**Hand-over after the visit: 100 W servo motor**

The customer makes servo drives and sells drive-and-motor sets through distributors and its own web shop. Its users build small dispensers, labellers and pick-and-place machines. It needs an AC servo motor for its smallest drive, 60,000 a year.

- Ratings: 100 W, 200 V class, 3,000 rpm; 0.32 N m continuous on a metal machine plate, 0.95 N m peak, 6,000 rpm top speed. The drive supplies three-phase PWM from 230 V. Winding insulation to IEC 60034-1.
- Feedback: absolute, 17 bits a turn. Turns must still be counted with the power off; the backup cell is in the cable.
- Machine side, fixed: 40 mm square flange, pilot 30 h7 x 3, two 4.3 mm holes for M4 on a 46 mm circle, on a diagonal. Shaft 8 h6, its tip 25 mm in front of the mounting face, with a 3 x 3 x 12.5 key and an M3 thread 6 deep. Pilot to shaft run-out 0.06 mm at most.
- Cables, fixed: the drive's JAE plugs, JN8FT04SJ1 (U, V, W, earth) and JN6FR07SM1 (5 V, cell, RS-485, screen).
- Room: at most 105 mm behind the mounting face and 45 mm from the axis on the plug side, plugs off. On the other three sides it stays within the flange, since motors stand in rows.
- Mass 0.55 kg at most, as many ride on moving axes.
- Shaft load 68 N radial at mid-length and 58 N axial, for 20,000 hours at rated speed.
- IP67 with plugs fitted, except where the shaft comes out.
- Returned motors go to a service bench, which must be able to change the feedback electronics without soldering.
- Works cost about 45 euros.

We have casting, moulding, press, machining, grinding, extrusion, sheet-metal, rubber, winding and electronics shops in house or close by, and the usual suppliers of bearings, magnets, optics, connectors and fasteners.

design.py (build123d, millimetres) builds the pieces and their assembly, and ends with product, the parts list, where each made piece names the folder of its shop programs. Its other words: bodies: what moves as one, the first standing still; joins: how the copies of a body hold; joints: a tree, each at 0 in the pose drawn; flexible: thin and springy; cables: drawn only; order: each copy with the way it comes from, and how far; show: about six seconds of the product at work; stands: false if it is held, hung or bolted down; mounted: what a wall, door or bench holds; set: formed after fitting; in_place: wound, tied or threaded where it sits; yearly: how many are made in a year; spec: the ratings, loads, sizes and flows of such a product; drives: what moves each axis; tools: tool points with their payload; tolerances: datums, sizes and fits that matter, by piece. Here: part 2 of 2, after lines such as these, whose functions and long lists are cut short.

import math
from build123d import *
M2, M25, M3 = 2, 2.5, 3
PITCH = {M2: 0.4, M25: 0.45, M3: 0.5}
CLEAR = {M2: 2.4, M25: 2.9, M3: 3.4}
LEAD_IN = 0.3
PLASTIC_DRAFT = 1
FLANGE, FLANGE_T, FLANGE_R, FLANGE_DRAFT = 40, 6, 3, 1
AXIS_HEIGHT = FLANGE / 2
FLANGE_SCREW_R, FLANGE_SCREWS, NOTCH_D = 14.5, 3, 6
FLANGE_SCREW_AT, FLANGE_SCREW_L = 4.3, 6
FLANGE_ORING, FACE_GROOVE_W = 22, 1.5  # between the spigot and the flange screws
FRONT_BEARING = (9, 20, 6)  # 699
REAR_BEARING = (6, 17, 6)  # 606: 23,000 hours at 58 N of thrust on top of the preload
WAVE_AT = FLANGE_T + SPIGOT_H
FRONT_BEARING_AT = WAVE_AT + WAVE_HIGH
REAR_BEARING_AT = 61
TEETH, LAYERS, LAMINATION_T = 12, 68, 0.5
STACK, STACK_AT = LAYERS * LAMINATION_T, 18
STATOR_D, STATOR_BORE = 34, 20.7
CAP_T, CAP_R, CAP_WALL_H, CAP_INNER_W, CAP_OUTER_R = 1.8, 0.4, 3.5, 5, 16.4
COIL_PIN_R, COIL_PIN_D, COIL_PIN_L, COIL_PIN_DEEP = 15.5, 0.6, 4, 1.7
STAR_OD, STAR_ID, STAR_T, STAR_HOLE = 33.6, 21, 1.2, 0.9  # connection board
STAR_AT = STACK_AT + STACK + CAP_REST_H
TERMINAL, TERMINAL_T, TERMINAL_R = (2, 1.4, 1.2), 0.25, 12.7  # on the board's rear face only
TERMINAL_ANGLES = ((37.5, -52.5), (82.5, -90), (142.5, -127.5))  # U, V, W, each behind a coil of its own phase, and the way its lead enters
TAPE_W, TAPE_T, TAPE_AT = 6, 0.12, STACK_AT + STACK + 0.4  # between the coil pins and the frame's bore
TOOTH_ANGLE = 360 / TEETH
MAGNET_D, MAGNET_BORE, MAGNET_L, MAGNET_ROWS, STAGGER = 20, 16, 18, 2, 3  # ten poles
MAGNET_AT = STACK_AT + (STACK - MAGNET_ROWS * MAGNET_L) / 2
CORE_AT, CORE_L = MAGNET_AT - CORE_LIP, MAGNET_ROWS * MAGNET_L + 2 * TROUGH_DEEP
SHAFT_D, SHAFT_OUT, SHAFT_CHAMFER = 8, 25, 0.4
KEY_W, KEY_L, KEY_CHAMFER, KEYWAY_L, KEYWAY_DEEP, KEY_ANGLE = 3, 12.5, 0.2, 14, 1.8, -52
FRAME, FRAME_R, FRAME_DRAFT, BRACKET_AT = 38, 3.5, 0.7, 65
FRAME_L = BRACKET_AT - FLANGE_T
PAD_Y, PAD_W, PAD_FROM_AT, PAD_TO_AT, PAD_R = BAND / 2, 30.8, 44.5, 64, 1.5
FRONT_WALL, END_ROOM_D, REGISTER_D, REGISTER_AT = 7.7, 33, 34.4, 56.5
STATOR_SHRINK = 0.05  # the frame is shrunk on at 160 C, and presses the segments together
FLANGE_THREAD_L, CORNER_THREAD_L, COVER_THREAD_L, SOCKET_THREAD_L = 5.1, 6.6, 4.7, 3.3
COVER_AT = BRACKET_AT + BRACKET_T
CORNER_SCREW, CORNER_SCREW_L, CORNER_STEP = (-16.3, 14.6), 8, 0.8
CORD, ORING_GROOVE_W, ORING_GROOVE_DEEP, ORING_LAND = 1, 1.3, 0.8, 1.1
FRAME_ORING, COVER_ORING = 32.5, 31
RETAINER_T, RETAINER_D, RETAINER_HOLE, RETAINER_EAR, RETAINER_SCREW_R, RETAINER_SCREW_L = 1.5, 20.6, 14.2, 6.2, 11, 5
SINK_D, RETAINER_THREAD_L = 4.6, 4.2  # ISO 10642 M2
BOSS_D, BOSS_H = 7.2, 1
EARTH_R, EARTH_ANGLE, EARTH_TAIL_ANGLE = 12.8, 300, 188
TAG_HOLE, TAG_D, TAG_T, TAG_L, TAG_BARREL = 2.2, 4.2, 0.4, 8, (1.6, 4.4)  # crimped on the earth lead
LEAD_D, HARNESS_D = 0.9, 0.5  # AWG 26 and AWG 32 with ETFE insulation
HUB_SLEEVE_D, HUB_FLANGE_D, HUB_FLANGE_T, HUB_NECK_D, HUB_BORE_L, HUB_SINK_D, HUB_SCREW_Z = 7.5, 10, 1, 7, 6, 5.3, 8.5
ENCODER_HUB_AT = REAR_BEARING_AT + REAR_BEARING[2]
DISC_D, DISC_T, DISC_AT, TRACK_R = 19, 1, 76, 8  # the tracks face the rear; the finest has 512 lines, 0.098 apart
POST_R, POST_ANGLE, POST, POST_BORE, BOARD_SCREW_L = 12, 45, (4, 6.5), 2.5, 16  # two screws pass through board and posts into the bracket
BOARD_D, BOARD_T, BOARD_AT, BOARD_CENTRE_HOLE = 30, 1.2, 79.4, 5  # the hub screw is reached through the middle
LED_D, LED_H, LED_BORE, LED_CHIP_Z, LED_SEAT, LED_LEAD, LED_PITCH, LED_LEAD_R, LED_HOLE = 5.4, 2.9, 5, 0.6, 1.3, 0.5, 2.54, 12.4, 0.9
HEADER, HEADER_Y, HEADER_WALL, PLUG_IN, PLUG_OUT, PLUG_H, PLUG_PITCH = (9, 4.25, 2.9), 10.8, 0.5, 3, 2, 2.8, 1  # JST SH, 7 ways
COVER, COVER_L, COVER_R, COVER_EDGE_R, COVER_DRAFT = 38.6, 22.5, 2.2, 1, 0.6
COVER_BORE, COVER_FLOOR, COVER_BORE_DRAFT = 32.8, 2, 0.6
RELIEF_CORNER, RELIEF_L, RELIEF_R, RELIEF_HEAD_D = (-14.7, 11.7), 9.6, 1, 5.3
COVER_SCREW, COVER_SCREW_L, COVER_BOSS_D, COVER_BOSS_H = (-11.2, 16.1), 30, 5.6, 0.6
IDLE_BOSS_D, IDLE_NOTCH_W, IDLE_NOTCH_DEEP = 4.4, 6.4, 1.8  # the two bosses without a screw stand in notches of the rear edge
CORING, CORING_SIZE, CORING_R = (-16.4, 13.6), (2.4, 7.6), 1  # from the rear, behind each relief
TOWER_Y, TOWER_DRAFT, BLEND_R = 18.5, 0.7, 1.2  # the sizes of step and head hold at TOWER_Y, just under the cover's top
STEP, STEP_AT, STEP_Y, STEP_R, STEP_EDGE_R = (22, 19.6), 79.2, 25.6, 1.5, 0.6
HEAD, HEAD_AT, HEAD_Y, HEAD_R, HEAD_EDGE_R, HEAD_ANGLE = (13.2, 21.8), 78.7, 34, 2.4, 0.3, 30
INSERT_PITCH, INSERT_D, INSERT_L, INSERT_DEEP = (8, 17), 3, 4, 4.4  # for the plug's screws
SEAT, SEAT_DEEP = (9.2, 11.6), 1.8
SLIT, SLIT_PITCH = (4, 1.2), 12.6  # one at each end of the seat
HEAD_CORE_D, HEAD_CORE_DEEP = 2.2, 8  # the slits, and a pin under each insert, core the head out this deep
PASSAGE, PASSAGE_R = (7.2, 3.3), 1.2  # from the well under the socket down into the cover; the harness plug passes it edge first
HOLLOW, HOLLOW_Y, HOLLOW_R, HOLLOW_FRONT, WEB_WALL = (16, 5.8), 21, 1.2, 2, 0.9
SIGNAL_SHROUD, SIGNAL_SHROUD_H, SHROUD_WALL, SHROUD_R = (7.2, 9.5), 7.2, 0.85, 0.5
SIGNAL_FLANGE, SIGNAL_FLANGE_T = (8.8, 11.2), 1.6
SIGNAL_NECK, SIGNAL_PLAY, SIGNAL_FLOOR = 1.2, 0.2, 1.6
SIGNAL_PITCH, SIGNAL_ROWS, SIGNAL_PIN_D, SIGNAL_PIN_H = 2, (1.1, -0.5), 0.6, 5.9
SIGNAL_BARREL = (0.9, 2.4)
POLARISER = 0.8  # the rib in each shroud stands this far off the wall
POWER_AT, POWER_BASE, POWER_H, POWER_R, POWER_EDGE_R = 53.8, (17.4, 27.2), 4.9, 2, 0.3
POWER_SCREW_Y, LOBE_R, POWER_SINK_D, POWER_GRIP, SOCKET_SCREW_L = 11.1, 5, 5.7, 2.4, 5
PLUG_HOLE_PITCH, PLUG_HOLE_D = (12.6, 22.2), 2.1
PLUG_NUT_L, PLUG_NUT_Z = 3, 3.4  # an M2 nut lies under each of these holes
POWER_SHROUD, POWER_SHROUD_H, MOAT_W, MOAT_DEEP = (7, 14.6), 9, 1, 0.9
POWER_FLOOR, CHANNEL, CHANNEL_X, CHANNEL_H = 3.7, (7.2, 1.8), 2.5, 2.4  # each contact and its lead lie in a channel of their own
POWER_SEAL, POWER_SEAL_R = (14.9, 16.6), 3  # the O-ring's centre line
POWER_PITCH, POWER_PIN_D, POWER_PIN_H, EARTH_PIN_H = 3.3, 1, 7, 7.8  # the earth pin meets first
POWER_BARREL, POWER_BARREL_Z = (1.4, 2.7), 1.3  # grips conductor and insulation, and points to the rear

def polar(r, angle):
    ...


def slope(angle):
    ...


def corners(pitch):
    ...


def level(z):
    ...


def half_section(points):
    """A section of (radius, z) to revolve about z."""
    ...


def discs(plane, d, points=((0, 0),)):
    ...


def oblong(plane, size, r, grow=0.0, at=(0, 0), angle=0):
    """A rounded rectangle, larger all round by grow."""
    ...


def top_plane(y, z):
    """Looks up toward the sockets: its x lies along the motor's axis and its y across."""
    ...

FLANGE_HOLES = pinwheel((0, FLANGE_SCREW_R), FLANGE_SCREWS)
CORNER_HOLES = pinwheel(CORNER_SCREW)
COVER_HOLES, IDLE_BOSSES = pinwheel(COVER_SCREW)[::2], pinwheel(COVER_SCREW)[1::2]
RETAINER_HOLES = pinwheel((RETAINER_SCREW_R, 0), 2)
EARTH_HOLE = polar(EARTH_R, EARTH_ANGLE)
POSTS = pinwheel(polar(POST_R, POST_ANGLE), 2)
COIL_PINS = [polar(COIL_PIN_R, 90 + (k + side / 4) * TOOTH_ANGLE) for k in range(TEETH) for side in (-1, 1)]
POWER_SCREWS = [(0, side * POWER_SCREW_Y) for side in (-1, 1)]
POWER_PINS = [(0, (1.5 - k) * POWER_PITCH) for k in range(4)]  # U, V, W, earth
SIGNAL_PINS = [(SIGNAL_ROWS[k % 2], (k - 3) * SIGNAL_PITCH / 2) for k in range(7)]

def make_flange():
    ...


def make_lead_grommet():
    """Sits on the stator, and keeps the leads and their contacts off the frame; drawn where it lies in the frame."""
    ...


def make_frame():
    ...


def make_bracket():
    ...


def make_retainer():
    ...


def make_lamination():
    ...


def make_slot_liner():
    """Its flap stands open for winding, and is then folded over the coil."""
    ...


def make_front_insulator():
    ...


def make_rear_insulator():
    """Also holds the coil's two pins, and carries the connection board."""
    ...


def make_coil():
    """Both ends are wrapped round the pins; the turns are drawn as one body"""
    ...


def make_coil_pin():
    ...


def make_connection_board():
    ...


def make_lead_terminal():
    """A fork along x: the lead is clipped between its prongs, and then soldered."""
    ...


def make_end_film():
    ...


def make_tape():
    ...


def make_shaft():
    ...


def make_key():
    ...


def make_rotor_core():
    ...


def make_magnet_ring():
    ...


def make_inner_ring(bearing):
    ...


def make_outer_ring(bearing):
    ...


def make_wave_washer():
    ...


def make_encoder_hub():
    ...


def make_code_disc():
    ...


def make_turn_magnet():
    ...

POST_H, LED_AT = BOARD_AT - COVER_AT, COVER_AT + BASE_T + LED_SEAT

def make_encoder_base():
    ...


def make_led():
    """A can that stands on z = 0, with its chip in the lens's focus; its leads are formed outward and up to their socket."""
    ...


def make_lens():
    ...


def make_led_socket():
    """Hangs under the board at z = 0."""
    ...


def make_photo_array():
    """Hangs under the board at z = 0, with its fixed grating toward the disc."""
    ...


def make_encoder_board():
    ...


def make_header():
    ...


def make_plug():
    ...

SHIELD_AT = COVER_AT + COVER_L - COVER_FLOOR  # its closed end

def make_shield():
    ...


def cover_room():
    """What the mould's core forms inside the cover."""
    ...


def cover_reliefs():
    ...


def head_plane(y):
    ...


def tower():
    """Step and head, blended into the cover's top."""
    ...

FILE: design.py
def tower_well():
    """What the mould's slide forms inside the tower: the socket's seat, the well under it, and the harness's passage."""
    top = head_plane(HEAD_Y)
    with BuildPart() as well:
        extrude(oblong(top, SEAT, 2 * SHROUD_R), -SEAT_DEEP)
        extrude(oblong(top, SIGNAL_SHROUD, SHROUD_R, SIGNAL_PLAY / 2), -SEAT_DEEP - SIGNAL_NECK)
        extrude(oblong(top.offset(-SEAT_DEEP - SIGNAL_NECK), SIGNAL_SHROUD, SHROUD_R, SIGNAL_PLAY / 2), STEP_Y - HEAD_Y + SEAT_DEEP + SIGNAL_NECK, taper=TOWER_DRAFT)
        extrude(oblong(top_plane(STEP_Y, HEAD_AT - COVER_AT), PASSAGE, PASSAGE_R), COVER_BORE / 2 - STEP_Y - 1, taper=TOWER_DRAFT)
    return well.part


def step_hollow():
    web_w, web_l = PASSAGE[1] + 2 * WEB_WALL, HEAD_AT - COVER_AT + PASSAGE[0] / 2 + WEB_WALL
    with BuildPart() as hollow:
        extrude(oblong(level(COVER_L), HOLLOW, HOLLOW_R, at=(0, HOLLOW_Y)), HOLLOW_FRONT - COVER_L, taper=COVER_DRAFT)
        fillet(hollow.edges().group_by(Axis.Z)[0], HOLLOW_R / 2)
        with BuildSketch(top_plane(0, 0)):
            root = web_w / 2 + web_l * slope(COVER_DRAFT)
            Polygon((0, -root), (web_l, -web_w / 2), (web_l, web_w / 2), (0, root), align=None)
            fillet(vertices().group_by(Axis.X)[-1], PASSAGE_R + WEB_WALL)
        extrude(amount=STEP_Y, mode=Mode.SUBTRACT)
    return hollow.part


def make_cover():
    top = head_plane(HEAD_Y)
    with BuildPart() as cover:
        extrude(oblong(level(0), (COVER, COVER), COVER_R), COVER_L, taper=COVER_DRAFT)
        fillet(cover.edges().group_by(Axis.Z)[-1], COVER_EDGE_R)
        add(tower())
        extrude(discs(level(COVER_L - COVER_FLOOR), COVER_BOSS_D, COVER_HOLES), COVER_FLOOR + COVER_BOSS_H, taper=PLASTIC_DRAFT)
        with BuildSketch(level(COVER_L)):  # notches round the idle bosses
            with Locations(*[(x + math.copysign(IDLE_NOTCH_W / 2, x), y) for x, y in IDLE_BOSSES]):
                SlotCenterToCenter(IDLE_NOTCH_W, IDLE_NOTCH_W)
            with Locations(*IDLE_BOSSES):
                Circle(IDLE_BOSS_D / 2, mode=Mode.SUBTRACT)
        extrude(amount=-IDLE_NOTCH_DEEP, mode=Mode.SUBTRACT)
        for room in (cover_room(), cover_reliefs(), tower_well(), step_hollow()):
            add(room, mode=Mode.SUBTRACT)
        extrude(discs(level(COVER_L + COVER_BOSS_H), CLEAR[M25], COVER_HOLES), -COVER_FLOOR - COVER_BOSS_H, mode=Mode.SUBTRACT)
        with BuildSketch(level(COVER_L)):
            with PolarLocations(0, 4):
                with Locations(CORING):
                    RectangleRounded(*CORING_SIZE, CORING_R)
        extrude(amount=RELIEF_L + COVER_FLOOR - COVER_L, taper=PLASTIC_DRAFT, mode=Mode.SUBTRACT)
        extrude(discs(top, INSERT_D, corners(INSERT_PITCH)), -INSERT_DEEP, mode=Mode.SUBTRACT)
        with BuildSketch(top):
            with Locations(*corners(INSERT_PITCH)):
                Circle(HEAD_CORE_D / 2)
            with Locations((0, -SLIT_PITCH / 2), (0, SLIT_PITCH / 2)):
                SlotOverall(*SLIT)
        extrude(amount=-HEAD_CORE_DEEP, taper=TOWER_DRAFT, mode=Mode.SUBTRACT)
    return cover.part


# ---- Sockets: z up, x along the motor
def shroud_mouth(size, top, side):
    """The opening of a shroud, with the rib on that side which lets the plug in one way only."""
    with BuildSketch(level(top)) as mouth:
        RectangleRounded(size[0] - 2 * SHROUD_WALL, size[1] - 2 * SHROUD_WALL, SHROUD_R / 2)
        with Locations((side * (size[0] / 2 - SHROUD_WALL), 0)):
            Rectangle(2 * POLARISER, POLARISER, mode=Mode.SUBTRACT)
    return mouth.sketch


def make_encoder_socket():
    with BuildPart() as socket:
        extrude(oblong(level(0), SIGNAL_FLANGE, 2 * SHROUD_R), SIGNAL_FLANGE_T)
        extrude(oblong(level(0), SIGNAL_SHROUD, SHROUD_R), SIGNAL_SHROUD_H, taper=PLASTIC_DRAFT / 2)
        extrude(oblong(level(0), SIGNAL_SHROUD, SHROUD_R), -SIGNAL_NECK)
        extrude(shroud_mouth(SIGNAL_SHROUD, SIGNAL_SHROUD_H, -1), SIGNAL_FLOOR - SIGNAL_SHROUD_H, taper=PLASTIC_DRAFT / 2, mode=Mode.SUBTRACT)
        extrude(oblong(level(0), SIGNAL_SHROUD, SHROUD_R / 2, -SHROUD_WALL), -SIGNAL_NECK, mode=Mode.SUBTRACT)
        extrude(discs(level(0), SIGNAL_PIN_D, SIGNAL_PINS), SIGNAL_FLOOR, mode=Mode.SUBTRACT)
    return socket.part


def power_seal_path(z):
    return oblong(level(z), POWER_SEAL, POWER_SEAL_R).wire()


def make_power_socket():
    with BuildPart() as socket:
        with BuildSketch():
            RectangleRounded(*POWER_BASE, POWER_R)
            with Locations(*POWER_SCREWS):
                Circle(LOBE_R)
            fillet([v for v in vertices() if abs(v.X) < LOBE_R and abs(v.Y) < POWER_SCREW_Y + LOBE_R - 1], POWER_R / 2)
        extrude(amount=POWER_H, taper=PLASTIC_DRAFT)
        fillet(socket.edges().group_by(Axis.Z)[-1], POWER_EDGE_R)
        with BuildSketch(level(POWER_H)):  # takes the plug's gasket, and opens into the screws' counterbores
            RectangleRounded(POWER_SHROUD[0] + 2 * MOAT_W, POWER_SHROUD[1] + 2 * MOAT_W, SHROUD_R + MOAT_W)
            Rectangle(0.7 * POWER_SINK_D, 2 * POWER_SCREW_Y)
        extrude(amount=-MOAT_DEEP, mode=Mode.SUBTRACT)
        extrude(oblong(level(POWER_H - MOAT_DEEP), POWER_SHROUD, SHROUD_R), POWER_SHROUD_H - POWER_H + MOAT_DEEP, taper=PLASTIC_DRAFT / 2)
        extrude(shroud_mouth(POWER_SHROUD, POWER_SHROUD_H, 1), POWER_FLOOR - POWER_SHROUD_H, taper=PLASTIC_DRAFT / 2, mode=Mode.SUBTRACT)
        with BuildSketch():
            with Locations(*[(CHANNEL_X, y) for _, y in POWER_PINS]):
                SlotOverall(*CHANNEL)
        extrude(amount=CHANNEL_H, mode=Mode.SUBTRACT)
        with BuildSketch():  # O-ring groove
            for side, mode in ((1, Mode.ADD), (-1, Mode.SUBTRACT)):
                RectangleRounded(POWER_SEAL[0] + side * ORING_GROOVE_W, POWER_SEAL[1] + side * ORING_GROOVE_W, POWER_SEAL_R + side * ORING_GROOVE_W / 2, mode=mode)
        extrude(amount=ORING_GROOVE_DEEP, mode=Mode.SUBTRACT)
        extrude(discs(level(POWER_H), POWER_SINK_D, POWER_SCREWS), POWER_GRIP - POWER_H, mode=Mode.SUBTRACT)
        extrude(discs(level(0), CLEAR[M25], POWER_SCREWS), POWER_GRIP, mode=Mode.SUBTRACT)
        extrude(discs(level(0), PLUG_HOLE_D, corners(PLUG_HOLE_PITCH)), POWER_H, mode=Mode.SUBTRACT)
        extrude(discs(level(0), INSERT_D, corners(PLUG_HOLE_PITCH)), PLUG_NUT_Z, mode=Mode.SUBTRACT)
        extrude(discs(level(0), POWER_PIN_D, POWER_PINS), POWER_FLOOR, mode=Mode.SUBTRACT)
    return socket.part


def pin_outline(d, height, shank, foot, shoulder):
    """A contact pin with a pointed nose, on a thicker shank from foot to shoulder."""
    return [(0, foot), (shank / 2, foot), (shank / 2, shoulder), (d / 2, shoulder), (d / 2, height - d / 2), (d / 4, height), (0, height)]


def power_contact(height):
    d, length = POWER_BARREL
    barrel = Plane(origin=(0, 0, POWER_BARREL_Z), x_dir=(0, 1, 0), z_dir=(1, 0, 0))
    with BuildPart() as pin:
        revolve(half_section(pin_outline(POWER_PIN_D, height, d, POWER_BARREL_Z - d / 2, CHANNEL_H)), Axis.Z)
        extrude(oblong(barrel, (d - LEAD_IN / 3, d - LEAD_IN / 3), LEAD_D / 2), length)
        extrude(discs(barrel.offset(length), LEAD_D), d / 2 - length, mode=Mode.SUBTRACT)
    return pin.part


def make_power_pin():
    return power_contact(POWER_PIN_H)


def make_earth_pin():
    return power_contact(EARTH_PIN_H)


def make_encoder_pin():
    d, length = SIGNAL_BARREL
    with BuildPart() as pin:
        revolve(half_section(pin_outline(SIGNAL_PIN_D, SIGNAL_PIN_H, d, -length, 0)), Axis.Z)
        extrude(discs(level(-length), HARNESS_D), 0.75 * length, mode=Mode.SUBTRACT)
    return pin.part


# ---- Standard parts
CAP_HEADS = {M25: (4.5, 2.5, 2), M3: (5.5, 3, 2.5)}  # ISO 4762: head, height, key
PAN_HEADS = {M2: (4, 1.6), M25: (5, 2.1)}  # ISO 7045: head, height
SUNK_HEAD = (4.48, 1.3)  # ISO 10642 M2: head, key


def shank(d, length):
    point = 0.12 * d
    return [(0, -length), (d / 2 - point, -length), (d / 2, point - length)]


def make_cap_screw(d, length):
    head, high, key = CAP_HEADS[d]
    with BuildPart() as screw:
        revolve(half_section([*shank(d, length), (d / 2, 0), (head / 2, 0), (head / 2, 0.9 * high), (head / 2 - 0.1 * high, high), (0, high)]), Axis.Z)
        with BuildSketch(level(high)):
            RegularPolygon(key / 2, 6, major_radius=False)
        extrude(amount=-0.55 * high, mode=Mode.SUBTRACT)
    return screw.part


def make_pan_screw(d, length):
    head, high = PAN_HEADS[d]
    with BuildPart() as screw:
        revolve(half_section([*shank(d, length), (d / 2, 0), (head / 2, 0), (head / 2, high), (0, high)]), Axis.Z)
        fillet(screw.edges().filter_by(GeomType.CIRCLE).sort_by(Axis.Z)[-1], 0.55 * high)
        for plane in (Plane.XZ, Plane.YZ):  # cross recess
            with BuildSketch(plane):
                Polygon((-0.3 * head, high), (-0.08 * head, 0.3 * high), (0.08 * head, 0.3 * high), (0.3 * head, high), align=None)
            extrude(amount=0.06 * head, both=True, mode=Mode.SUBTRACT)
    return screw.part


def make_sunk_screw(d, length):
    head, key = SUNK_HEAD
    with BuildPart() as screw:
        revolve(half_section([*shank(d, length), (d / 2, (d - head) / 2), (head / 2, 0), (0, 0)]), Axis.Z)
        with BuildSketch():
            RegularPolygon(key / 2, 6, major_radius=False)
        extrude(amount=-0.7 * key, mode=Mode.SUBTRACT)
    return screw.part


def make_insert(length):
    with BuildPart() as insert:
        extrude(discs(level(0), INSERT_D), -length)
        Hole(M2 / 2)
    return insert.part


def make_oring(bore):
    with BuildPart() as oring:
        Torus((bore + CORD) / 2, CORD / 2)
    return oring.part


def make_socket_oring():
    with BuildPart() as oring:
        path = power_seal_path(0)
        sweep(discs(Plane(path @ 0, z_dir=path % 0), CORD), path)
    return oring.part


def make_earth_tag():
    """Its ring lies on z = 0, and its crimp barrel along x."""
    d, length = TAG_BARREL
    mouth = Plane(origin=(TAG_L, 0, d / 2), x_dir=(0, 1, 0), z_dir=(1, 0, 0))
    with BuildPart() as tag:
        with BuildSketch():
            Circle(TAG_D / 2)
            Rectangle(TAG_L, d - TAG_T, align=(Align.MIN, Align.CENTER))
            Circle(TAG_HOLE / 2, mode=Mode.SUBTRACT)
        extrude(amount=TAG_T)
        extrude(oblong(mouth, (d, d), LEAD_D / 2), -length)
        extrude(discs(mouth, LEAD_D), -length, mode=Mode.SUBTRACT)
    return tag.part


# ---- Places
MOTOR = Location(Plane(origin=(0, 0, AXIS_HEIGHT), x_dir=(0, 1, 0), z_dir=(1, 0, 0)))
FLIP = Rot(0, 180, 0)


def on_axis(at, xy=(0, 0), turn=0):
    return MOTOR * Location((*xy, at), (0, 0, turn))


POWER = Location((POWER_AT, 0, AXIS_HEIGHT + PAD_Y))
TOWER_HEAD = Location((HEAD_AT, 0, AXIS_HEIGHT + HEAD_Y), (0, 0, HEAD_ANGLE))
SIGNAL = TOWER_HEAD * Pos(0, 0, -SEAT_DEEP)
EARTH_TAG = on_axis(BRACKET_AT - BOSS_H, EARTH_HOLE, EARTH_TAIL_ANGLE) * Rot(180, 0, 0)
TERMINALS = [on_axis(STAR_AT + STAR_T, polar(TERMINAL_R, angle), way) for angle, way in TERMINAL_ANGLES]
PLUG = on_axis(BOARD_AT + BOARD_T + HEADER[2] / 2, (0, HEADER_Y - HEADER[1] / 2), 180)
SEGMENT_ANGLES = [k * TOOTH_ANGLE for k in range(TEETH)]
ORING_MIDDLE = ORING_LAND + ORING_GROOVE_W / 2

if __name__ == "__main__":
    lamination, liner, coil, coil_pin = make_lamination(), make_slot_liner(), make_coil(), make_coil_pin()
    front_insulator, rear_insulator = make_front_insulator(), make_rear_insulator()
    magnet_ring, power_pin, encoder_pin, lead_terminal = make_magnet_ring(), make_power_pin(), make_encoder_pin(), make_lead_terminal()
    insert, plug_nut = make_insert(INSERT_L), make_insert(PLUG_NUT_L)
    flange_screw, bracket_screw, retainer_screw = make_cap_screw(M3, FLANGE_SCREW_L), make_cap_screw(M25, CORNER_SCREW_L), make_sunk_screw(M2, RETAINER_SCREW_L)
    socket_screw, cover_screw, board_screw = make_pan_screw(M25, SOCKET_SCREW_L), make_pan_screw(M25, COVER_SCREW_L), make_pan_screw(M2, BOARD_SCREW_L)
    assembly = Compound(children=[
        on_axis(0) * make_flange(),  # Flange-1
        on_axis(FLANGE_T - ORING_GROOVE_DEEP / 2) * make_oring(FLANGE_ORING),  # Flange O-ring-1
        on_axis(FLANGE_T) * make_frame(),  # Frame-1
        on_axis(FLANGE_T + FRONT_WALL) * make_end_film(),  # End film-1
        *[on_axis(FLANGE_SCREW_AT, xy) * FLIP * flange_screw for xy in FLANGE_HOLES],  # Flange screw
        *[on_axis(STACK_AT + k * LAMINATION_T, turn=a) * lamination for a in SEGMENT_ANGLES for k in range(LAYERS)],  # Lamination
        *[on_axis(STACK_AT, turn=a) * side * liner for a in SEGMENT_ANGLES for side in (Pos(), Pos(0, 0, STACK) * FLIP)],  # Slot liner
        *[on_axis(STACK_AT, turn=a) * FLIP * front_insulator for a in SEGMENT_ANGLES],  # Front insulator
        *[on_axis(STACK_AT + STACK, turn=a) * rear_insulator for a in SEGMENT_ANGLES],  # Rear insulator
        *[on_axis(STACK_AT, turn=a) * coil for a in SEGMENT_ANGLES],  # Coil
        *[on_axis(STACK_AT + STACK + CAP_WALL_H - COIL_PIN_DEEP, xy) * coil_pin for xy in COIL_PINS],  # Coil pin
        on_axis(STAR_AT) * make_connection_board(),  # Connection board-1
        *[place * lead_terminal for place in TERMINALS],  # Lead terminal
        on_axis(TAPE_AT) * make_tape(),  # Insulating tape-1
        on_axis(0, turn=KEY_ANGLE) * make_shaft(),  # Shaft-1
        on_axis(-SHAFT_OUT, turn=KEY_ANGLE) * Pos(0, SHAFT_D / 2 - KEYWAY_DEEP) * make_key(),  # Key-1
        on_axis(CORE_AT) * make_rotor_core(),  # Rotor core-1
        *[on_axis(MAGNET_AT + k * MAGNET_L, turn=k * STAGGER) * magnet_ring for k in range(MAGNET_ROWS)],  # Magnet ring
        on_axis(WAVE_AT) * make_wave_washer(),  # Wave washer-1
        on_axis(FRONT_BEARING_AT) * make_inner_ring(FRONT_BEARING),  # Front bearing inner ring-1
        on_axis(FRONT_BEARING_AT) * make_outer_ring(FRONT_BEARING),  # Front bearing outer ring-1
        on_axis(REAR_BEARING_AT) * make_inner_ring(REAR_BEARING),  # Rear bearing inner ring-1
        on_axis(REAR_BEARING_AT) * make_outer_ring(REAR_BEARING),  # Rear bearing outer ring-1
        on_axis(BRACKET_AT) * make_bracket(),  # Rear bracket-1
        on_axis(REAR_BEARING_AT) * FLIP * make_retainer(),  # Bearing retainer-1
        *[on_axis(REAR_BEARING_AT - RETAINER_T + (SINK_D - SUNK_HEAD[0]) / 2, xy) * FLIP * retainer_screw for xy in RETAINER_HOLES],  # Retainer screw
        *[on_axis(COVER_AT - CORNER_STEP, xy) * bracket_screw for xy in CORNER_HOLES],  # Bracket screw
        on_axis(BRACKET_AT - ORING_MIDDLE) * make_oring(FRAME_ORING),  # Frame O-ring-1
        on_axis(COVER_AT + ORING_MIDDLE) * make_oring(COVER_ORING),  # Cover O-ring-1
        EARTH_TAG * make_earth_tag(),  # Earth tag-1
        EARTH_TAG * Pos(0, 0, TAG_T) * make_pan_screw(M2, 4),  # Earth screw-1
        on_axis(COVER_AT) * make_encoder_base(),  # Encoder base-1

        on_axis(LED_AT, (0, -TRACK_R)) * make_led(),  # Encoder LED-1
        on_axis(LED_AT + LED_H, (0, -TRACK_R)) * make_lens(),  # Collimating lens-1
        on_axis(ENCODER_HUB_AT) * make_encoder_hub(),  # Encoder hub-1
        on_axis(ENCODER_HUB_AT + HUB_SCREW_Z) * make_cap_screw(M25, 8),  # Hub screw-1
        on_axis(DISC_AT) * make_code_disc(),  # Code disc-1
        on_axis(DISC_AT + DISC_T) * make_turn_magnet(),  # Turn-count magnet-1
        on_axis(BOARD_AT) * make_encoder_board(),  # Encoder board-1
        on_axis(BOARD_AT, (0, -TRACK_R)) * make_photo_array(),  # Photodiode array-1
        on_axis(BOARD_AT, (0, -LED_LEAD_R)) * make_led_socket(),  # LED socket-1
        on_axis(BOARD_AT + BOARD_T, (0, HEADER_Y), 180) * make_header(),  # Harness header-1
        PLUG * make_plug(),  # Harness plug-1
        *[on_axis(BOARD_AT + BOARD_T, xy) * board_screw for xy in POSTS],  # Board screw
        on_axis(SHIELD_AT) * make_shield(),  # Magnetic shield-1
        on_axis(COVER_AT) * make_cover(),  # Encoder cover-1
        *[on_axis(COVER_AT + COVER_L + COVER_BOSS_H, xy) * cover_screw for xy in COVER_HOLES],  # Cover screw
        *[TOWER_HEAD * Pos(*xy) * insert for xy in corners(INSERT_PITCH)],  # Insert
        SIGNAL * make_encoder_socket(),  # Encoder socket-1
        *[SIGNAL * Pos(*xy) * encoder_pin for xy in SIGNAL_PINS],  # Encoder pin
        on_axis(FLANGE_T) * make_lead_grommet(),  # Lead grommet-1
        POWER * make_power_socket(),  # Power socket-1
        *[POWER * Pos(*xy, PLUG_NUT_Z) * plug_nut for xy in corners(PLUG_HOLE_PITCH)],  # Plug nut
        POWER * Pos(0, 0, ORING_GROOVE_DEEP / 2) * make_socket_oring(),  # Socket O-ring-1
        *[POWER * Pos(*xy) * power_pin for xy in POWER_PINS[:3]],  # Power pin
        POWER * Pos(*POWER_PINS[3]) * make_earth_pin(),  # Earth pin-1
        *[POWER * Location((*xy, POWER_GRIP), (0, 0, 20)) * socket_screw for xy in POWER_SCREWS],  # Socket screw
    ])


def copies(name, count, first=1):
    return [f"{name}-{first + k}" for k in range(count)]


def spot(place, point=(0, 0, 0)):
    return [round(v, 3) for v in (place * Pos(*point)).position]


def thread(d, start, end):
    return {"male": False, "d": d, "pitch": PITCH[d], "from": list(start), "to": list(end)}


def put(names, way, travel=30):
    return {"put": [names] if isinstance(names, str) else names, "from": list(way), "travel": travel}


FRONT, REAR, UP, DOWN = (-1, 0, 0), (1, 0, 0), (0, 0, 1), (0, 0, -1)


def segment(k):
    """One wound tooth: its joins, and the steps that build it."""
    sheets, liners, pins = copies("Lamination", LAYERS, k * LAYERS + 1), copies("Slot liner", 2, 2 * k + 1), copies("Coil pin", 2, 2 * k + 1)
    caps = [f"Front insulator-{k + 1}", f"Rear insulator-{k + 1}"]
    coil_name, side = f"Coil-{k + 1}", polar(1, SEGMENT_ANGLES[k])
    joins = [[a, b, "press"] for a, b in zip(sheets, sheets[1:])]  # the interlocks
    joins += [[caps[0], sheets[0], "glue"], [caps[1], sheets[-1], "glue"], *[[coil_name, name, "glue"] for name in liners + caps]]  # impregnating varnish
    joins += [[other, pin, how] for pin in pins for other, how in ((caps[1], "overmould"), (coil_name, "solder"), ("Connection board-1", "solder"))]
    stack = {"group": f"stack {k + 1}", "steps": [{"put": sheets[:1]}, *[put(name, REAR, 2) for name in sheets[1:]]]}  # the die does this, and drops the stack as one part
    steps = [stack, {"put": [f"@stack {k + 1}"]}, put(liners[0], (0, *side), 5), put(liners[1], (0, -side[0], -side[1]), 5),
             put(caps[0], FRONT, 5), {"group": f"pinned cap {k + 1}", "steps": [{"put": pins}, put(caps[1], FRONT, 5)]}, put(f"@pinned cap {k + 1}", REAR, 5),  # moulded round its pins, not slid on
             {"put": [coil_name], "in_place": "wound"}]  # a warm shoe then folds each liner's flap over it
    return joins, {"group": f"segment {k + 1}", "steps": steps}


SEGMENTS = [segment(k) for k in range(TEETH)]
LEAD_BEND = 3 * LEAD_D
LEAD_AT, LEAD_Y = POWER_AT + POWER_BARREL[1] + LEAD_BEND, PAD_Y + POWER_BARREL_Z - LEAD_BEND  # where a lead has turned down, in the grommet
W_LEAD_ANGLE, W_LEAD_AT = 116, 58.6  # W passes in front of the earth lead
# The earth lead, 46 long, makes half a turn round the bearing's hub, inside the bracket's rim: its ring reaches 30 out of the open frame
EARTH_LOOP_R, EARTH_LOOP = 14.4, ((135, 61.2), (160, 62.5), (185, 62.7), (210, 62.8), (232, 63))  # angle, and distance behind the mounting face
# The harness is heat-set in one fold behind the board; 50 long below the tower, it is plugged with the cover lying beside the motor
HARNESS_FOLD_AT, HARNESS_FOLD_R, HARNESS_FOLD_Y = 86.8, 1.7, -10
BUNDLE_AT, BUNDLE_PITCH, BUNDLE_ROWS = 81, 0.3, (0.25, -0.25)  # in the passage its wires lie in two rows, as their pins do


def way_point(place, point, heading):
    """A point of a cable and its direction there, both given in a piece's place."""
    return ["stator", spot(place, point), [round(v, 3) for v in (Location((0, 0, 0), place.orientation) * Pos(*heading)).position]]


def lead(k, finish, *route):
    """From a contact's barrel, back and down through the grommet."""
    x = POWER_PINS[k][1]
    return {"d": LEAD_D, "finish": finish, "through": [way_point(POWER, (POWER_BARREL[1], x, POWER_BARREL_Z), REAR), way_point(MOTOR, (x, LEAD_Y, LEAD_AT), (0, -1, 0)), *route]}


def past_tape(k):
    x = POWER_PINS[k][1]
    return way_point(MOTOR, (x, math.sqrt((STAR_OD / 2) ** 2 - x ** 2), LEAD_AT), (0, -1, 0))


def round_axis(r, angle, at, climb=0.0):
    return way_point(MOTOR, (*polar(r, angle), at), (*polar(1, angle + 90), climb))


def phase_lead(k, finish, *route):
    return lead(k, finish, *route, way_point(TERMINALS[k], (-TERMINAL[0] / 2, 0, TERMINAL_T + LEAD_D / 2), (1, 0, 0)))


def earth_lead(finish):
    (angle, at), *rest = EARTH_LOOP
    return lead(3, finish, past_tape(3), round_axis(EARTH_LOOP_R, angle, at, 0.4), *[round_axis(EARTH_LOOP_R, *point) for point in rest], way_point(EARTH_TAG, (TAG_L, 0, TAG_BARREL[0] / 2), (-1, 0, 0)))


def harness_wire(k, finish):
    x, back = (k - 3) * PLUG_PITCH, HARNESS_FOLD_AT - 2 * HARNESS_FOLD_R
    close, at = (k - 3) * BUNDLE_PITCH, BUNDLE_AT + BUNDLE_ROWS[k % 2]
    return {"d": HARNESS_D, "finish": finish, "through": [
        way_point(SIGNAL, (*SIGNAL_PINS[k], -SIGNAL_BARREL[1]), DOWN), way_point(MOTOR, (close, STEP_Y - 1, at - 1.5), (0, -1, 0.2)),
        way_point(MOTOR, (close, COVER_BORE / 2 + 1, at), (0, -1, 0.2)), way_point(MOTOR, (close, HEADER_Y + HEADER[1] / 2, at + 3.5), (0, -1, 1)),
        way_point(MOTOR, (x, HEADER_Y - HEADER[1], HARNESS_FOLD_AT), (0, -1, 0)),
        way_point(MOTOR, (x, HARNESS_FOLD_Y, HARNESS_FOLD_AT), (0, -1, 0)), way_point(MOTOR, (x, HARNESS_FOLD_Y - HARNESS_FOLD_R, back + HARNESS_FOLD_R), (0, 0, -1)),
        way_point(MOTOR, (x, HARNESS_FOLD_Y, back), (0, 1, 0)), way_point(MOTOR, (x, 0, back), (0, 1, 0)), way_point(PLUG, (-x, PLUG_OUT, 0), (0, -1, 0))]}


BLACK, CAST = "#16171a plastic", "aluminium A380"
FRONT_BEARING_NAME, REAR_BEARING_NAME = "deep-groove ball bearing 699-2RS C3, 9 x 20 x 6", "deep-groove ball bearing 606-2RS C3, 6 x 17 x 6"
POWER_SOCKET_NAME = "JAE JN8AT04NJ1 servo motor receptacle, 4 crimp contacts, 200 V 3 A, IP67, keyed, with four M2 nuts"
ENCODER_SOCKET_NAME = "JAE JN6CR07PM4 encoder receptacle, 7 crimp contacts, IP67, keyed"
EMITTER_NAME = "collimated encoder LED, 850 nm point source with aspheric lens, 5 mm parallel beam, 20 mA, formed leads"

product = {
    "name": "AC servo motor 100 W, 200 V, 3000 rpm, with 17-bit absolute encoder",
    "yearly": 60000,
    "pieces": {
        "Flange": {"folder": "flange", "material": CAST, "finish": "aluminium"},
        "Frame": {"folder": "frame", "material": CAST, "finish": "aluminium",
                  "threads": [*[thread(M3, (*xy, 0), (*xy, FLANGE_THREAD_L)) for xy in FLANGE_HOLES], *[thread(M25, (*xy, FRAME_L), (*xy, FRAME_L - CORNER_THREAD_L)) for xy in CORNER_HOLES],
                              *[thread(M25, (*xy, FRAME_L), (*xy, FRAME_L - COVER_THREAD_L)) for xy in COVER_HOLES]]},
        "Rear bracket": {"folder": "bracket", "material": CAST, "finish": "aluminium"},
        "Bearing retainer": {"folder": "retainer", "material": "steel DC01", "finish": "zinc steel"},
        "Lamination": {"folder": "lamination", "material": "electrical steel M400-50A", "finish": "steel"},
        "Slot liner": {"folder": "slot_liner", "material": "PET", "finish": "white plastic", "set": True},
        "End film": {"folder": "end_film", "material": "PET", "finish": "white plastic"},
        "Front insulator": {"folder": "front_insulator", "material": "PBT-GF30 V0", "finish": "#e6dfc8 plastic"},
        "Rear insulator": {"folder": "rear_insulator", "material": "PBT-GF30 V0", "finish": "#e6dfc8 plastic"},
        "Coil pin": {"folder": "coil_pin", "material": "brass C260", "finish": "tin"},
        "Connection board": {"folder": "connection_board", "material": "FR4", "finish": "green"},
        "Shaft": {"folder": "shaft", "material": "steel C45", "finish": "steel"},
        "Rotor core": {"folder": "rotor_core", "material": "free-cutting steel 11SMnPb30", "finish": "dark grey steel"},
        "Encoder hub": {"folder": "encoder_hub", "material": "aluminium 6061-T6", "finish": "aluminium"},
        "Encoder base": {"folder": "encoder_base", "material": "PPS-GF40", "finish": BLACK},
        "Encoder board": {"folder": "encoder_board", "material": "FR4", "finish": "green"},
        "Magnetic shield": {"folder": "shield", "material": "steel DC01", "finish": "zinc steel"},
        "Encoder cover": {"folder": "cover", "material": "PBT-GF30 V0", "finish": BLACK},
        "Lead grommet": {"folder": "lead_grommet", "material": "rubber EPDM", "finish": "black rubber"},
        "Encoder socket": {"bought": ENCODER_SOCKET_NAME, "material": "PBT-GF30 V0", "finish": BLACK, "grams": 0.5},
        "Encoder pin": {"bought": ENCODER_SOCKET_NAME, "material": "phosphor bronze", "finish": "gold", "grams": 0.025},
        "Power socket": {"bought": POWER_SOCKET_NAME, "material": "PBT-GF30 V0", "finish": BLACK, "grams": 3.2},
        "Power pin": {"bought": POWER_SOCKET_NAME, "material": "brass C260", "finish": "gold", "grams": 0.07},
        "Earth pin": {"bought": POWER_SOCKET_NAME, "material": "brass C260", "finish": "gold", "grams": 0.075},
        "Plug nut": {"bought": POWER_SOCKET_NAME, "material": "brass C360", "finish": "nickel", "grams": 0.1, "threads": [thread(M2, (0, 0, 0), (0, 0, -PLUG_NUT_L))]},
        "Lead terminal": {"bought": "surface-mount fork terminal for AWG 26, clips the lead for soldering, 5 A", "material": "brass, tinned", "finish": "tinned", "grams": 0.014},
        "Coil": {"bought": "enamelled copper winding wire 0.28 mm, grade 1, class F, 4.8 m for 55 turns, 1.1 A", "material": "copper", "finish": "copper", "grams": 2.7},
        "Insulating tape": {"bought": "polyester insulating tape 6 x 0.06, class B, two turns", "material": "PET", "finish": "yellow plastic", "grams": 0.1},
        "Magnet ring": {"bought": "sintered neodymium ring magnet N45SH 20 x 16 x 18, radial, 10 poles", "material": "neodymium", "finish": "nickel", "grams": 15.1},
        "Front bearing inner ring": {"bought": FRONT_BEARING_NAME, "material": "bearing steel 100Cr6", "finish": "steel", "grams": 2.5},
        "Front bearing outer ring": {"bought": FRONT_BEARING_NAME, "material": "bearing steel 100Cr6", "finish": "steel", "grams": 5.5},
        "Rear bearing inner ring": {"bought": REAR_BEARING_NAME, "material": "bearing steel 100Cr6", "finish": "steel", "grams": 1.7},
        "Rear bearing outer ring": {"bought": REAR_BEARING_NAME, "material": "bearing steel 100Cr6", "finish": "steel", "grams": 4.3},
        "Wave washer": {"bought": "wave spring washer for bearing 699, 19.6 x 16.8 x 0.25, free height 1.7, 25 N", "material": "spring steel", "finish": "bright steel", "grams": 0.16, "flexible": True},
        "Key": {"bought": "square-ended parallel key DIN6885 B 3 x 3, cut to 12.5, steel C45", "material": "steel C45", "finish": "bright steel", "grams": 0.87},
        "Code disc": {"bought": "glass encoder code disc 19 x 7.2 x 1, chrome tracks, 17 bit absolute", "material": "glass", "finish": "clear", "grams": 0.6},
        "Turn-count magnet": {"bought": "ring magnet 10 x 7 x 1.5, magnetised across, neodymium", "material": "neodymium", "finish": "nickel", "grams": 0.45},
        "Encoder LED": {"bought": EMITTER_NAME, "material": "steel", "finish": "nickel", "grams": 0.22},
        "Collimating lens": {"bought": EMITTER_NAME, "material": "glass", "finish": "clear", "grams": 0.07},
        "LED socket": {"bought": "precision pin socket 1 x 2, 2.54 mm pitch, 4.2 high, gilt contacts for 0.5 leads", "material": "PBT", "finish": "black plastic", "grams": 0.15},
        "Photodiode array": {"bought": "encoder photodiode array with fixed grating, 3.3 V 15 mA", "material": "glass", "finish": "black plastic", "grams": 0.15},
        "Harness header": {"bought": "JST SH header SM07B-SRSS-TB, 7 ways, keyed", "material": "PA6", "finish": "white plastic", "grams": 0.13},
        "Harness plug": {"bought": "JST SH crimp plug SHR-07V-S, 7 ways, keyed", "material": "PBT", "finish": "white plastic", "grams": 0.1},
        "Earth tag": {"bought": "crimp ring terminal M2, serrated, with insulation grip, for AWG 26", "material": "brass, tinned", "finish": "tinned", "grams": 0.11},
        "Flange O-ring": {"bought": "ORING 22x1", "material": "rubber NBR"},
        "Frame O-ring": {"bought": "ORING 32.5x1", "material": "rubber NBR"},
        "Cover O-ring": {"bought": "ORING 31x1", "material": "rubber NBR"},
        "Socket O-ring": {"bought": "O-ring 17 x 1, NBR 70, laid in a rectangular groove", "material": "rubber NBR", "finish": "black rubber", "grams": 0.05},
        "Insert": {"bought": "INSERT M2x4"},
        "Flange screw": {"bought": "ISO4762 M3x6", "finish": "blackened steel"},
        "Bracket screw": {"bought": "ISO4762 M2.5x8", "finish": "blackened steel"},
        "Hub screw": {"bought": "ISO4762 M2.5x8", "finish": "blackened steel"},
        "Retainer screw": {"bought": "ISO10642 M2x5"},
        "Earth screw": {"bought": "ISO7045 M2x4"},
        "Board screw": {"bought": "ISO7045 M2x16"},
        "Socket screw": {"bought": "ISO7045 M2.5x5", "finish": "nickel"},
        "Cover screw": {"bought": "ISO7045 M2.5x30", "finish": "nickel"},
    },
    "bodies": {
        "stator": ["Frame-1"],
        "rotor": ["Shaft-1", "Key-1", "Rotor core-1", *copies("Magnet ring", MAGNET_ROWS), "Front bearing inner ring-1", "Rear bearing inner ring-1",
                  "Encoder hub-1", "Hub screw-1", "Code disc-1", "Turn-count magnet-1"],
    },
    # Every machine screw but the earth screw goes in with threadlocker; only the one that turns is listed
    "joins": [
        ["Hub screw-1", "Shaft-1", "glue"], ["Rear bearing outer ring-1", "Rear bracket-1", "glue"],
        ["End film-1", "Frame-1", "glue"], ["Insulating tape-1", "Connection board-1", "glue"],
        *[[name, "Connection board-1", "solder"] for name in copies("Lead terminal", 3)], ["Lead grommet-1", "Frame-1", "press"],
        *[join for joins, _ in SEGMENTS for join in joins],
        [f"Lamination-{LAYERS // 2}", "Frame-1", "press"],
        [f"Lamination-{LAYERS // 4}", "Frame-1", "glue"],
        ["Rotor core-1", "Shaft-1", "press"],  # on the knurl
        ["Front bearing inner ring-1", "Shaft-1", "press"], ["Rear bearing inner ring-1", "Shaft-1", "press"], ["Key-1", "Shaft-1", "press"],
        *[[name, "Rotor core-1", "glue"] for name in copies("Magnet ring", MAGNET_ROWS)],
        ["Code disc-1", "Encoder hub-1", "glue"], ["Turn-count magnet-1", "Encoder hub-1", "glue"],
        ["Encoder LED-1", "Encoder base-1", "glue"], *[[name, "Encoder board-1", "solder"] for name in ("LED socket-1", "Photodiode array-1", "Harness header-1")],
        ["Harness plug-1", "Harness header-1", "press"], ["Encoder LED-1", "LED socket-1", "press"],  # held by the contacts' friction, and can be unplugged
        ["Magnetic shield-1", "Encoder cover-1", "glue"], ["Encoder socket-1", "Encoder cover-1", "glue"],
        *[[name, "Encoder cover-1", "press"] for name in copies("Insert", 4)],  # knurled and melted in
    ],
    "joints": [{"name": "shaft", "type": "hinge", "on": "stator", "moves": "rotor", "at": spot(MOTOR), "axis": list(REAR)}],
    # 220 turns a phase on 10 poles at 1.0 T (magnets at 90 C) give 0.31 N m per ampere: after losses, 0.32 N m at 1.1 A and 0.95 N m at 3.3 A.
    "drives": [{"joint": "shaft", "by": ["Coil-1", "Magnet ring-1"], "rated": 0.32, "peak": 0.95, "speed": 36000, "brake": False}],
    "tools": [{"on": "Shaft-1", "at": spot(on_axis(-SHAFT_OUT / 2)), "payload_kg": 6.9}],
    # Rails, all from the servo drive, which has the fuses, the overload trip and the stop circuit (safe torque off) and is not part of the motor:
    #   U, V, W   three-phase PWM from 230 V, 1.1 A rated, 4.7 A at the crest: power pins, red, white and black leads, lead terminals, connection board, coil pins, four coils a phase in star
    #   PE        the long pin, earth lead crimped at both ends, earth tag on its own screw in the rear bracket
    #   5 V       110 mA at most: harness wires 1 and 2, encoder board (regulator, quartz clock, controller, line driver, LED
    #   3.6 V     backup cell in the encoder cable, 30 uA: harness wires 3 and 4, cell monitor, change-over switch, a resistor and a diode against charging, turn counter
    #   RS-485    2.5 Mbit/s: harness wires 5 and 6, line driver; wire 7 is the cable's screen
    "cables": [
        phase_lead(0, "red plastic", past_tape(0)), phase_lead(1, "white plastic"), phase_lead(2, "black plastic", past_tape(2), round_axis(TERMINAL_R + LEAD_D / 2, W_LEAD_ANGLE, W_LEAD_AT, -0.1)),
        earth_lead("#7fb52a plastic"),
        *[harness_wire(k, f"{colour} plastic") for k, colour in enumerate(("red", "black", "orange", "brown", "blue", "violet", "grey"))],
    ],
    "order": [
        {"put": ["Frame-1"]}, put("End film-1", REAR, 55),
        {"group": "connection board", "steps": [{"put": ["Connection board-1"]}, put(copies("Lead terminal", 3), REAR, 5)]},
        # The segments are slid together on a mandrel of the bore's size, which stays in until the frame has shrunk on
        {"group": "stator", "steps": [*[step for k, (_, group) in enumerate(SEGMENTS) for step in (group, put(f"@segment {k + 1}", REAR, 45))], put("@connection board", REAR, 5),
                                     {"put": ["Insulating tape-1"], "in_place": "wound"}]},  # then dipped in varnish up to the board, which is not drawn
        # A bead of epoxy is laid in each bed of the hot frame just before the stator goes in, and is cured at 130 C
        put("@stator", REAR, 55),
        # The socket comes with its four leads crimped on and drawn through the grommet. They go down through the window;
        # through the frame's open end U, V and W are then clipped into their terminals and soldered, and the earth lead hangs out.
        {"group": "power socket", "steps": [{"put": ["Power socket-1"]}, put(copies("Plug nut", 4), DOWN), put([*copies("Power pin", 3), "Earth pin-1"], DOWN), put("Socket O-ring-1", DOWN)]},
        put("Lead grommet-1", UP), put("@power socket", UP), put(copies("Socket screw", 2), UP),
        {"group": "flange", "steps": [{"put": ["Flange-1"]}, put("Flange O-ring-1", REAR)]},
        put("@flange", FRONT), put(copies("Flange screw", FLANGE_SCREWS), FRONT),
        put("Wave washer-1", REAR, 60),
        {"group": "rotor", "steps": [{"put": ["Shaft-1"]}, put("Rotor core-1", REAR, 60), *[put(name, REAR, 60) for name in copies("Magnet ring", MAGNET_ROWS)],
                                     put(["Front bearing inner ring-1", "Front bearing outer ring-1"], FRONT, 45)]},
        # The rotor is spun on its journals with a half key, and balanced in two planes to G2.5 at 6000 rpm (0.45 g mm)
        # with epoxy putty in the core's two troughs. The putty differs from rotor to rotor and is not drawn
        put("@rotor", REAR, 95),
        # The earth tag is screwed on with the rear end held beside the motor; half a turn on its way home lays the lead round the hub
        {"group": "rear end", "steps": [{"put": ["Rear bracket-1"]}, put(["Rear bearing inner ring-1", "Rear bearing outer ring-1"], FRONT), put("Bearing retainer-1", FRONT),
                                        put(copies("Retainer screw", 2), FRONT), put("Frame O-ring-1", FRONT), put("Cover O-ring-1", REAR), put("Earth tag-1", FRONT), put("Earth screw-1", FRONT)]},
        put("@rear end", REAR, 15), put(copies("Bracket screw", 4), REAR),
        {"group": "base", "steps": [{"put": ["Encoder base-1"]}, put(["Encoder LED-1", "Collimating lens-1"], REAR)]},
        put("@base", REAR), put("Encoder hub-1", REAR), put("Hub screw-1", REAR),
        # With the hub tight and the shaft turning under a camera, the disc is nudged until its tracks run true, and its adhesive is cured by light
        put("Code disc-1", REAR), put("Turn-count magnet-1", REAR),
        {"group": "board", "steps": [{"put": ["Encoder board-1"]}, put(["Photodiode array-1", "LED socket-1"], FRONT), put("Harness header-1", REAR)]},
        # The board plugs onto the LED, is shifted under power to the strongest signal, and is screwed tight.
        # The controller then stores the angle to the magnets and the remaining error against a reference encoder.
        put("@board", REAR), put(copies("Board screw", 2), REAR),
        # The harness, crimped to its socket, goes down through the tower plug first; it is plugged in before the cover goes on
        {"group": "encoder socket", "steps": [{"put": ["Encoder socket-1"]}, put(copies("Encoder pin", len(SIGNAL_PINS)), DOWN)]},
        {"group": "cover", "steps": [{"put": ["Encoder cover-1"]}, put(copies("Insert", 4), UP), put("Magnetic shield-1", FRONT), put("@encoder socket", UP)]},
        {"put": ["Harness plug-1"], "path": [[0, 0, -PLUG_IN - LEAD_IN], [10, 0, 0]]},
        put("@cover", REAR), put(copies("Cover screw", 2), REAR),
        put("Key-1", (0, *polar(1, 90 + KEY_ANGLE)), 10),
    ],
    "show": [{"move": {"shaft": 90}, "seconds": 0.8}, {"move": {"shaft": 180}, "seconds": 0.8}, {"move": {"shaft": 900}, "seconds": 2.2}, {"move": {"shaft": 0}, "seconds": 2.2}],
    "tolerances": {"Frame": {"features": [{"at": [(STATOR_D - STATOR_SHRINK) / 2, 0, STACK_AT - FLANGE_T + share * STACK], "size": "JS7"} for share in (0.1, 0.5, 0.9)]}},  # the three lands of the stator's seat
    "stands": False,
    "mounted": ["Flange-1"],
    # IP67 holds with both plugs fitted and not at the shaft, which has no oil seal
    "spec": {"size": [117, 40, None], "grams": 470, "volts": 200, "watts": 100, "ip": 67, "mates": [["Flange-1", "PCD 46"], ["Shaft-1", "M3"]],
             "loads": [{"on": "Shaft-1", "newtons": 68, "way": list(DOWN), "at": spot(on_axis(-SHAFT_OUT / 2))}, {"on": "Shaft-1", "newtons": 58, "way": list(REAR), "at": spot(on_axis(-SHAFT_OUT))},
                       {"joint": "shaft", "newton_metres": 0.95}]},
}
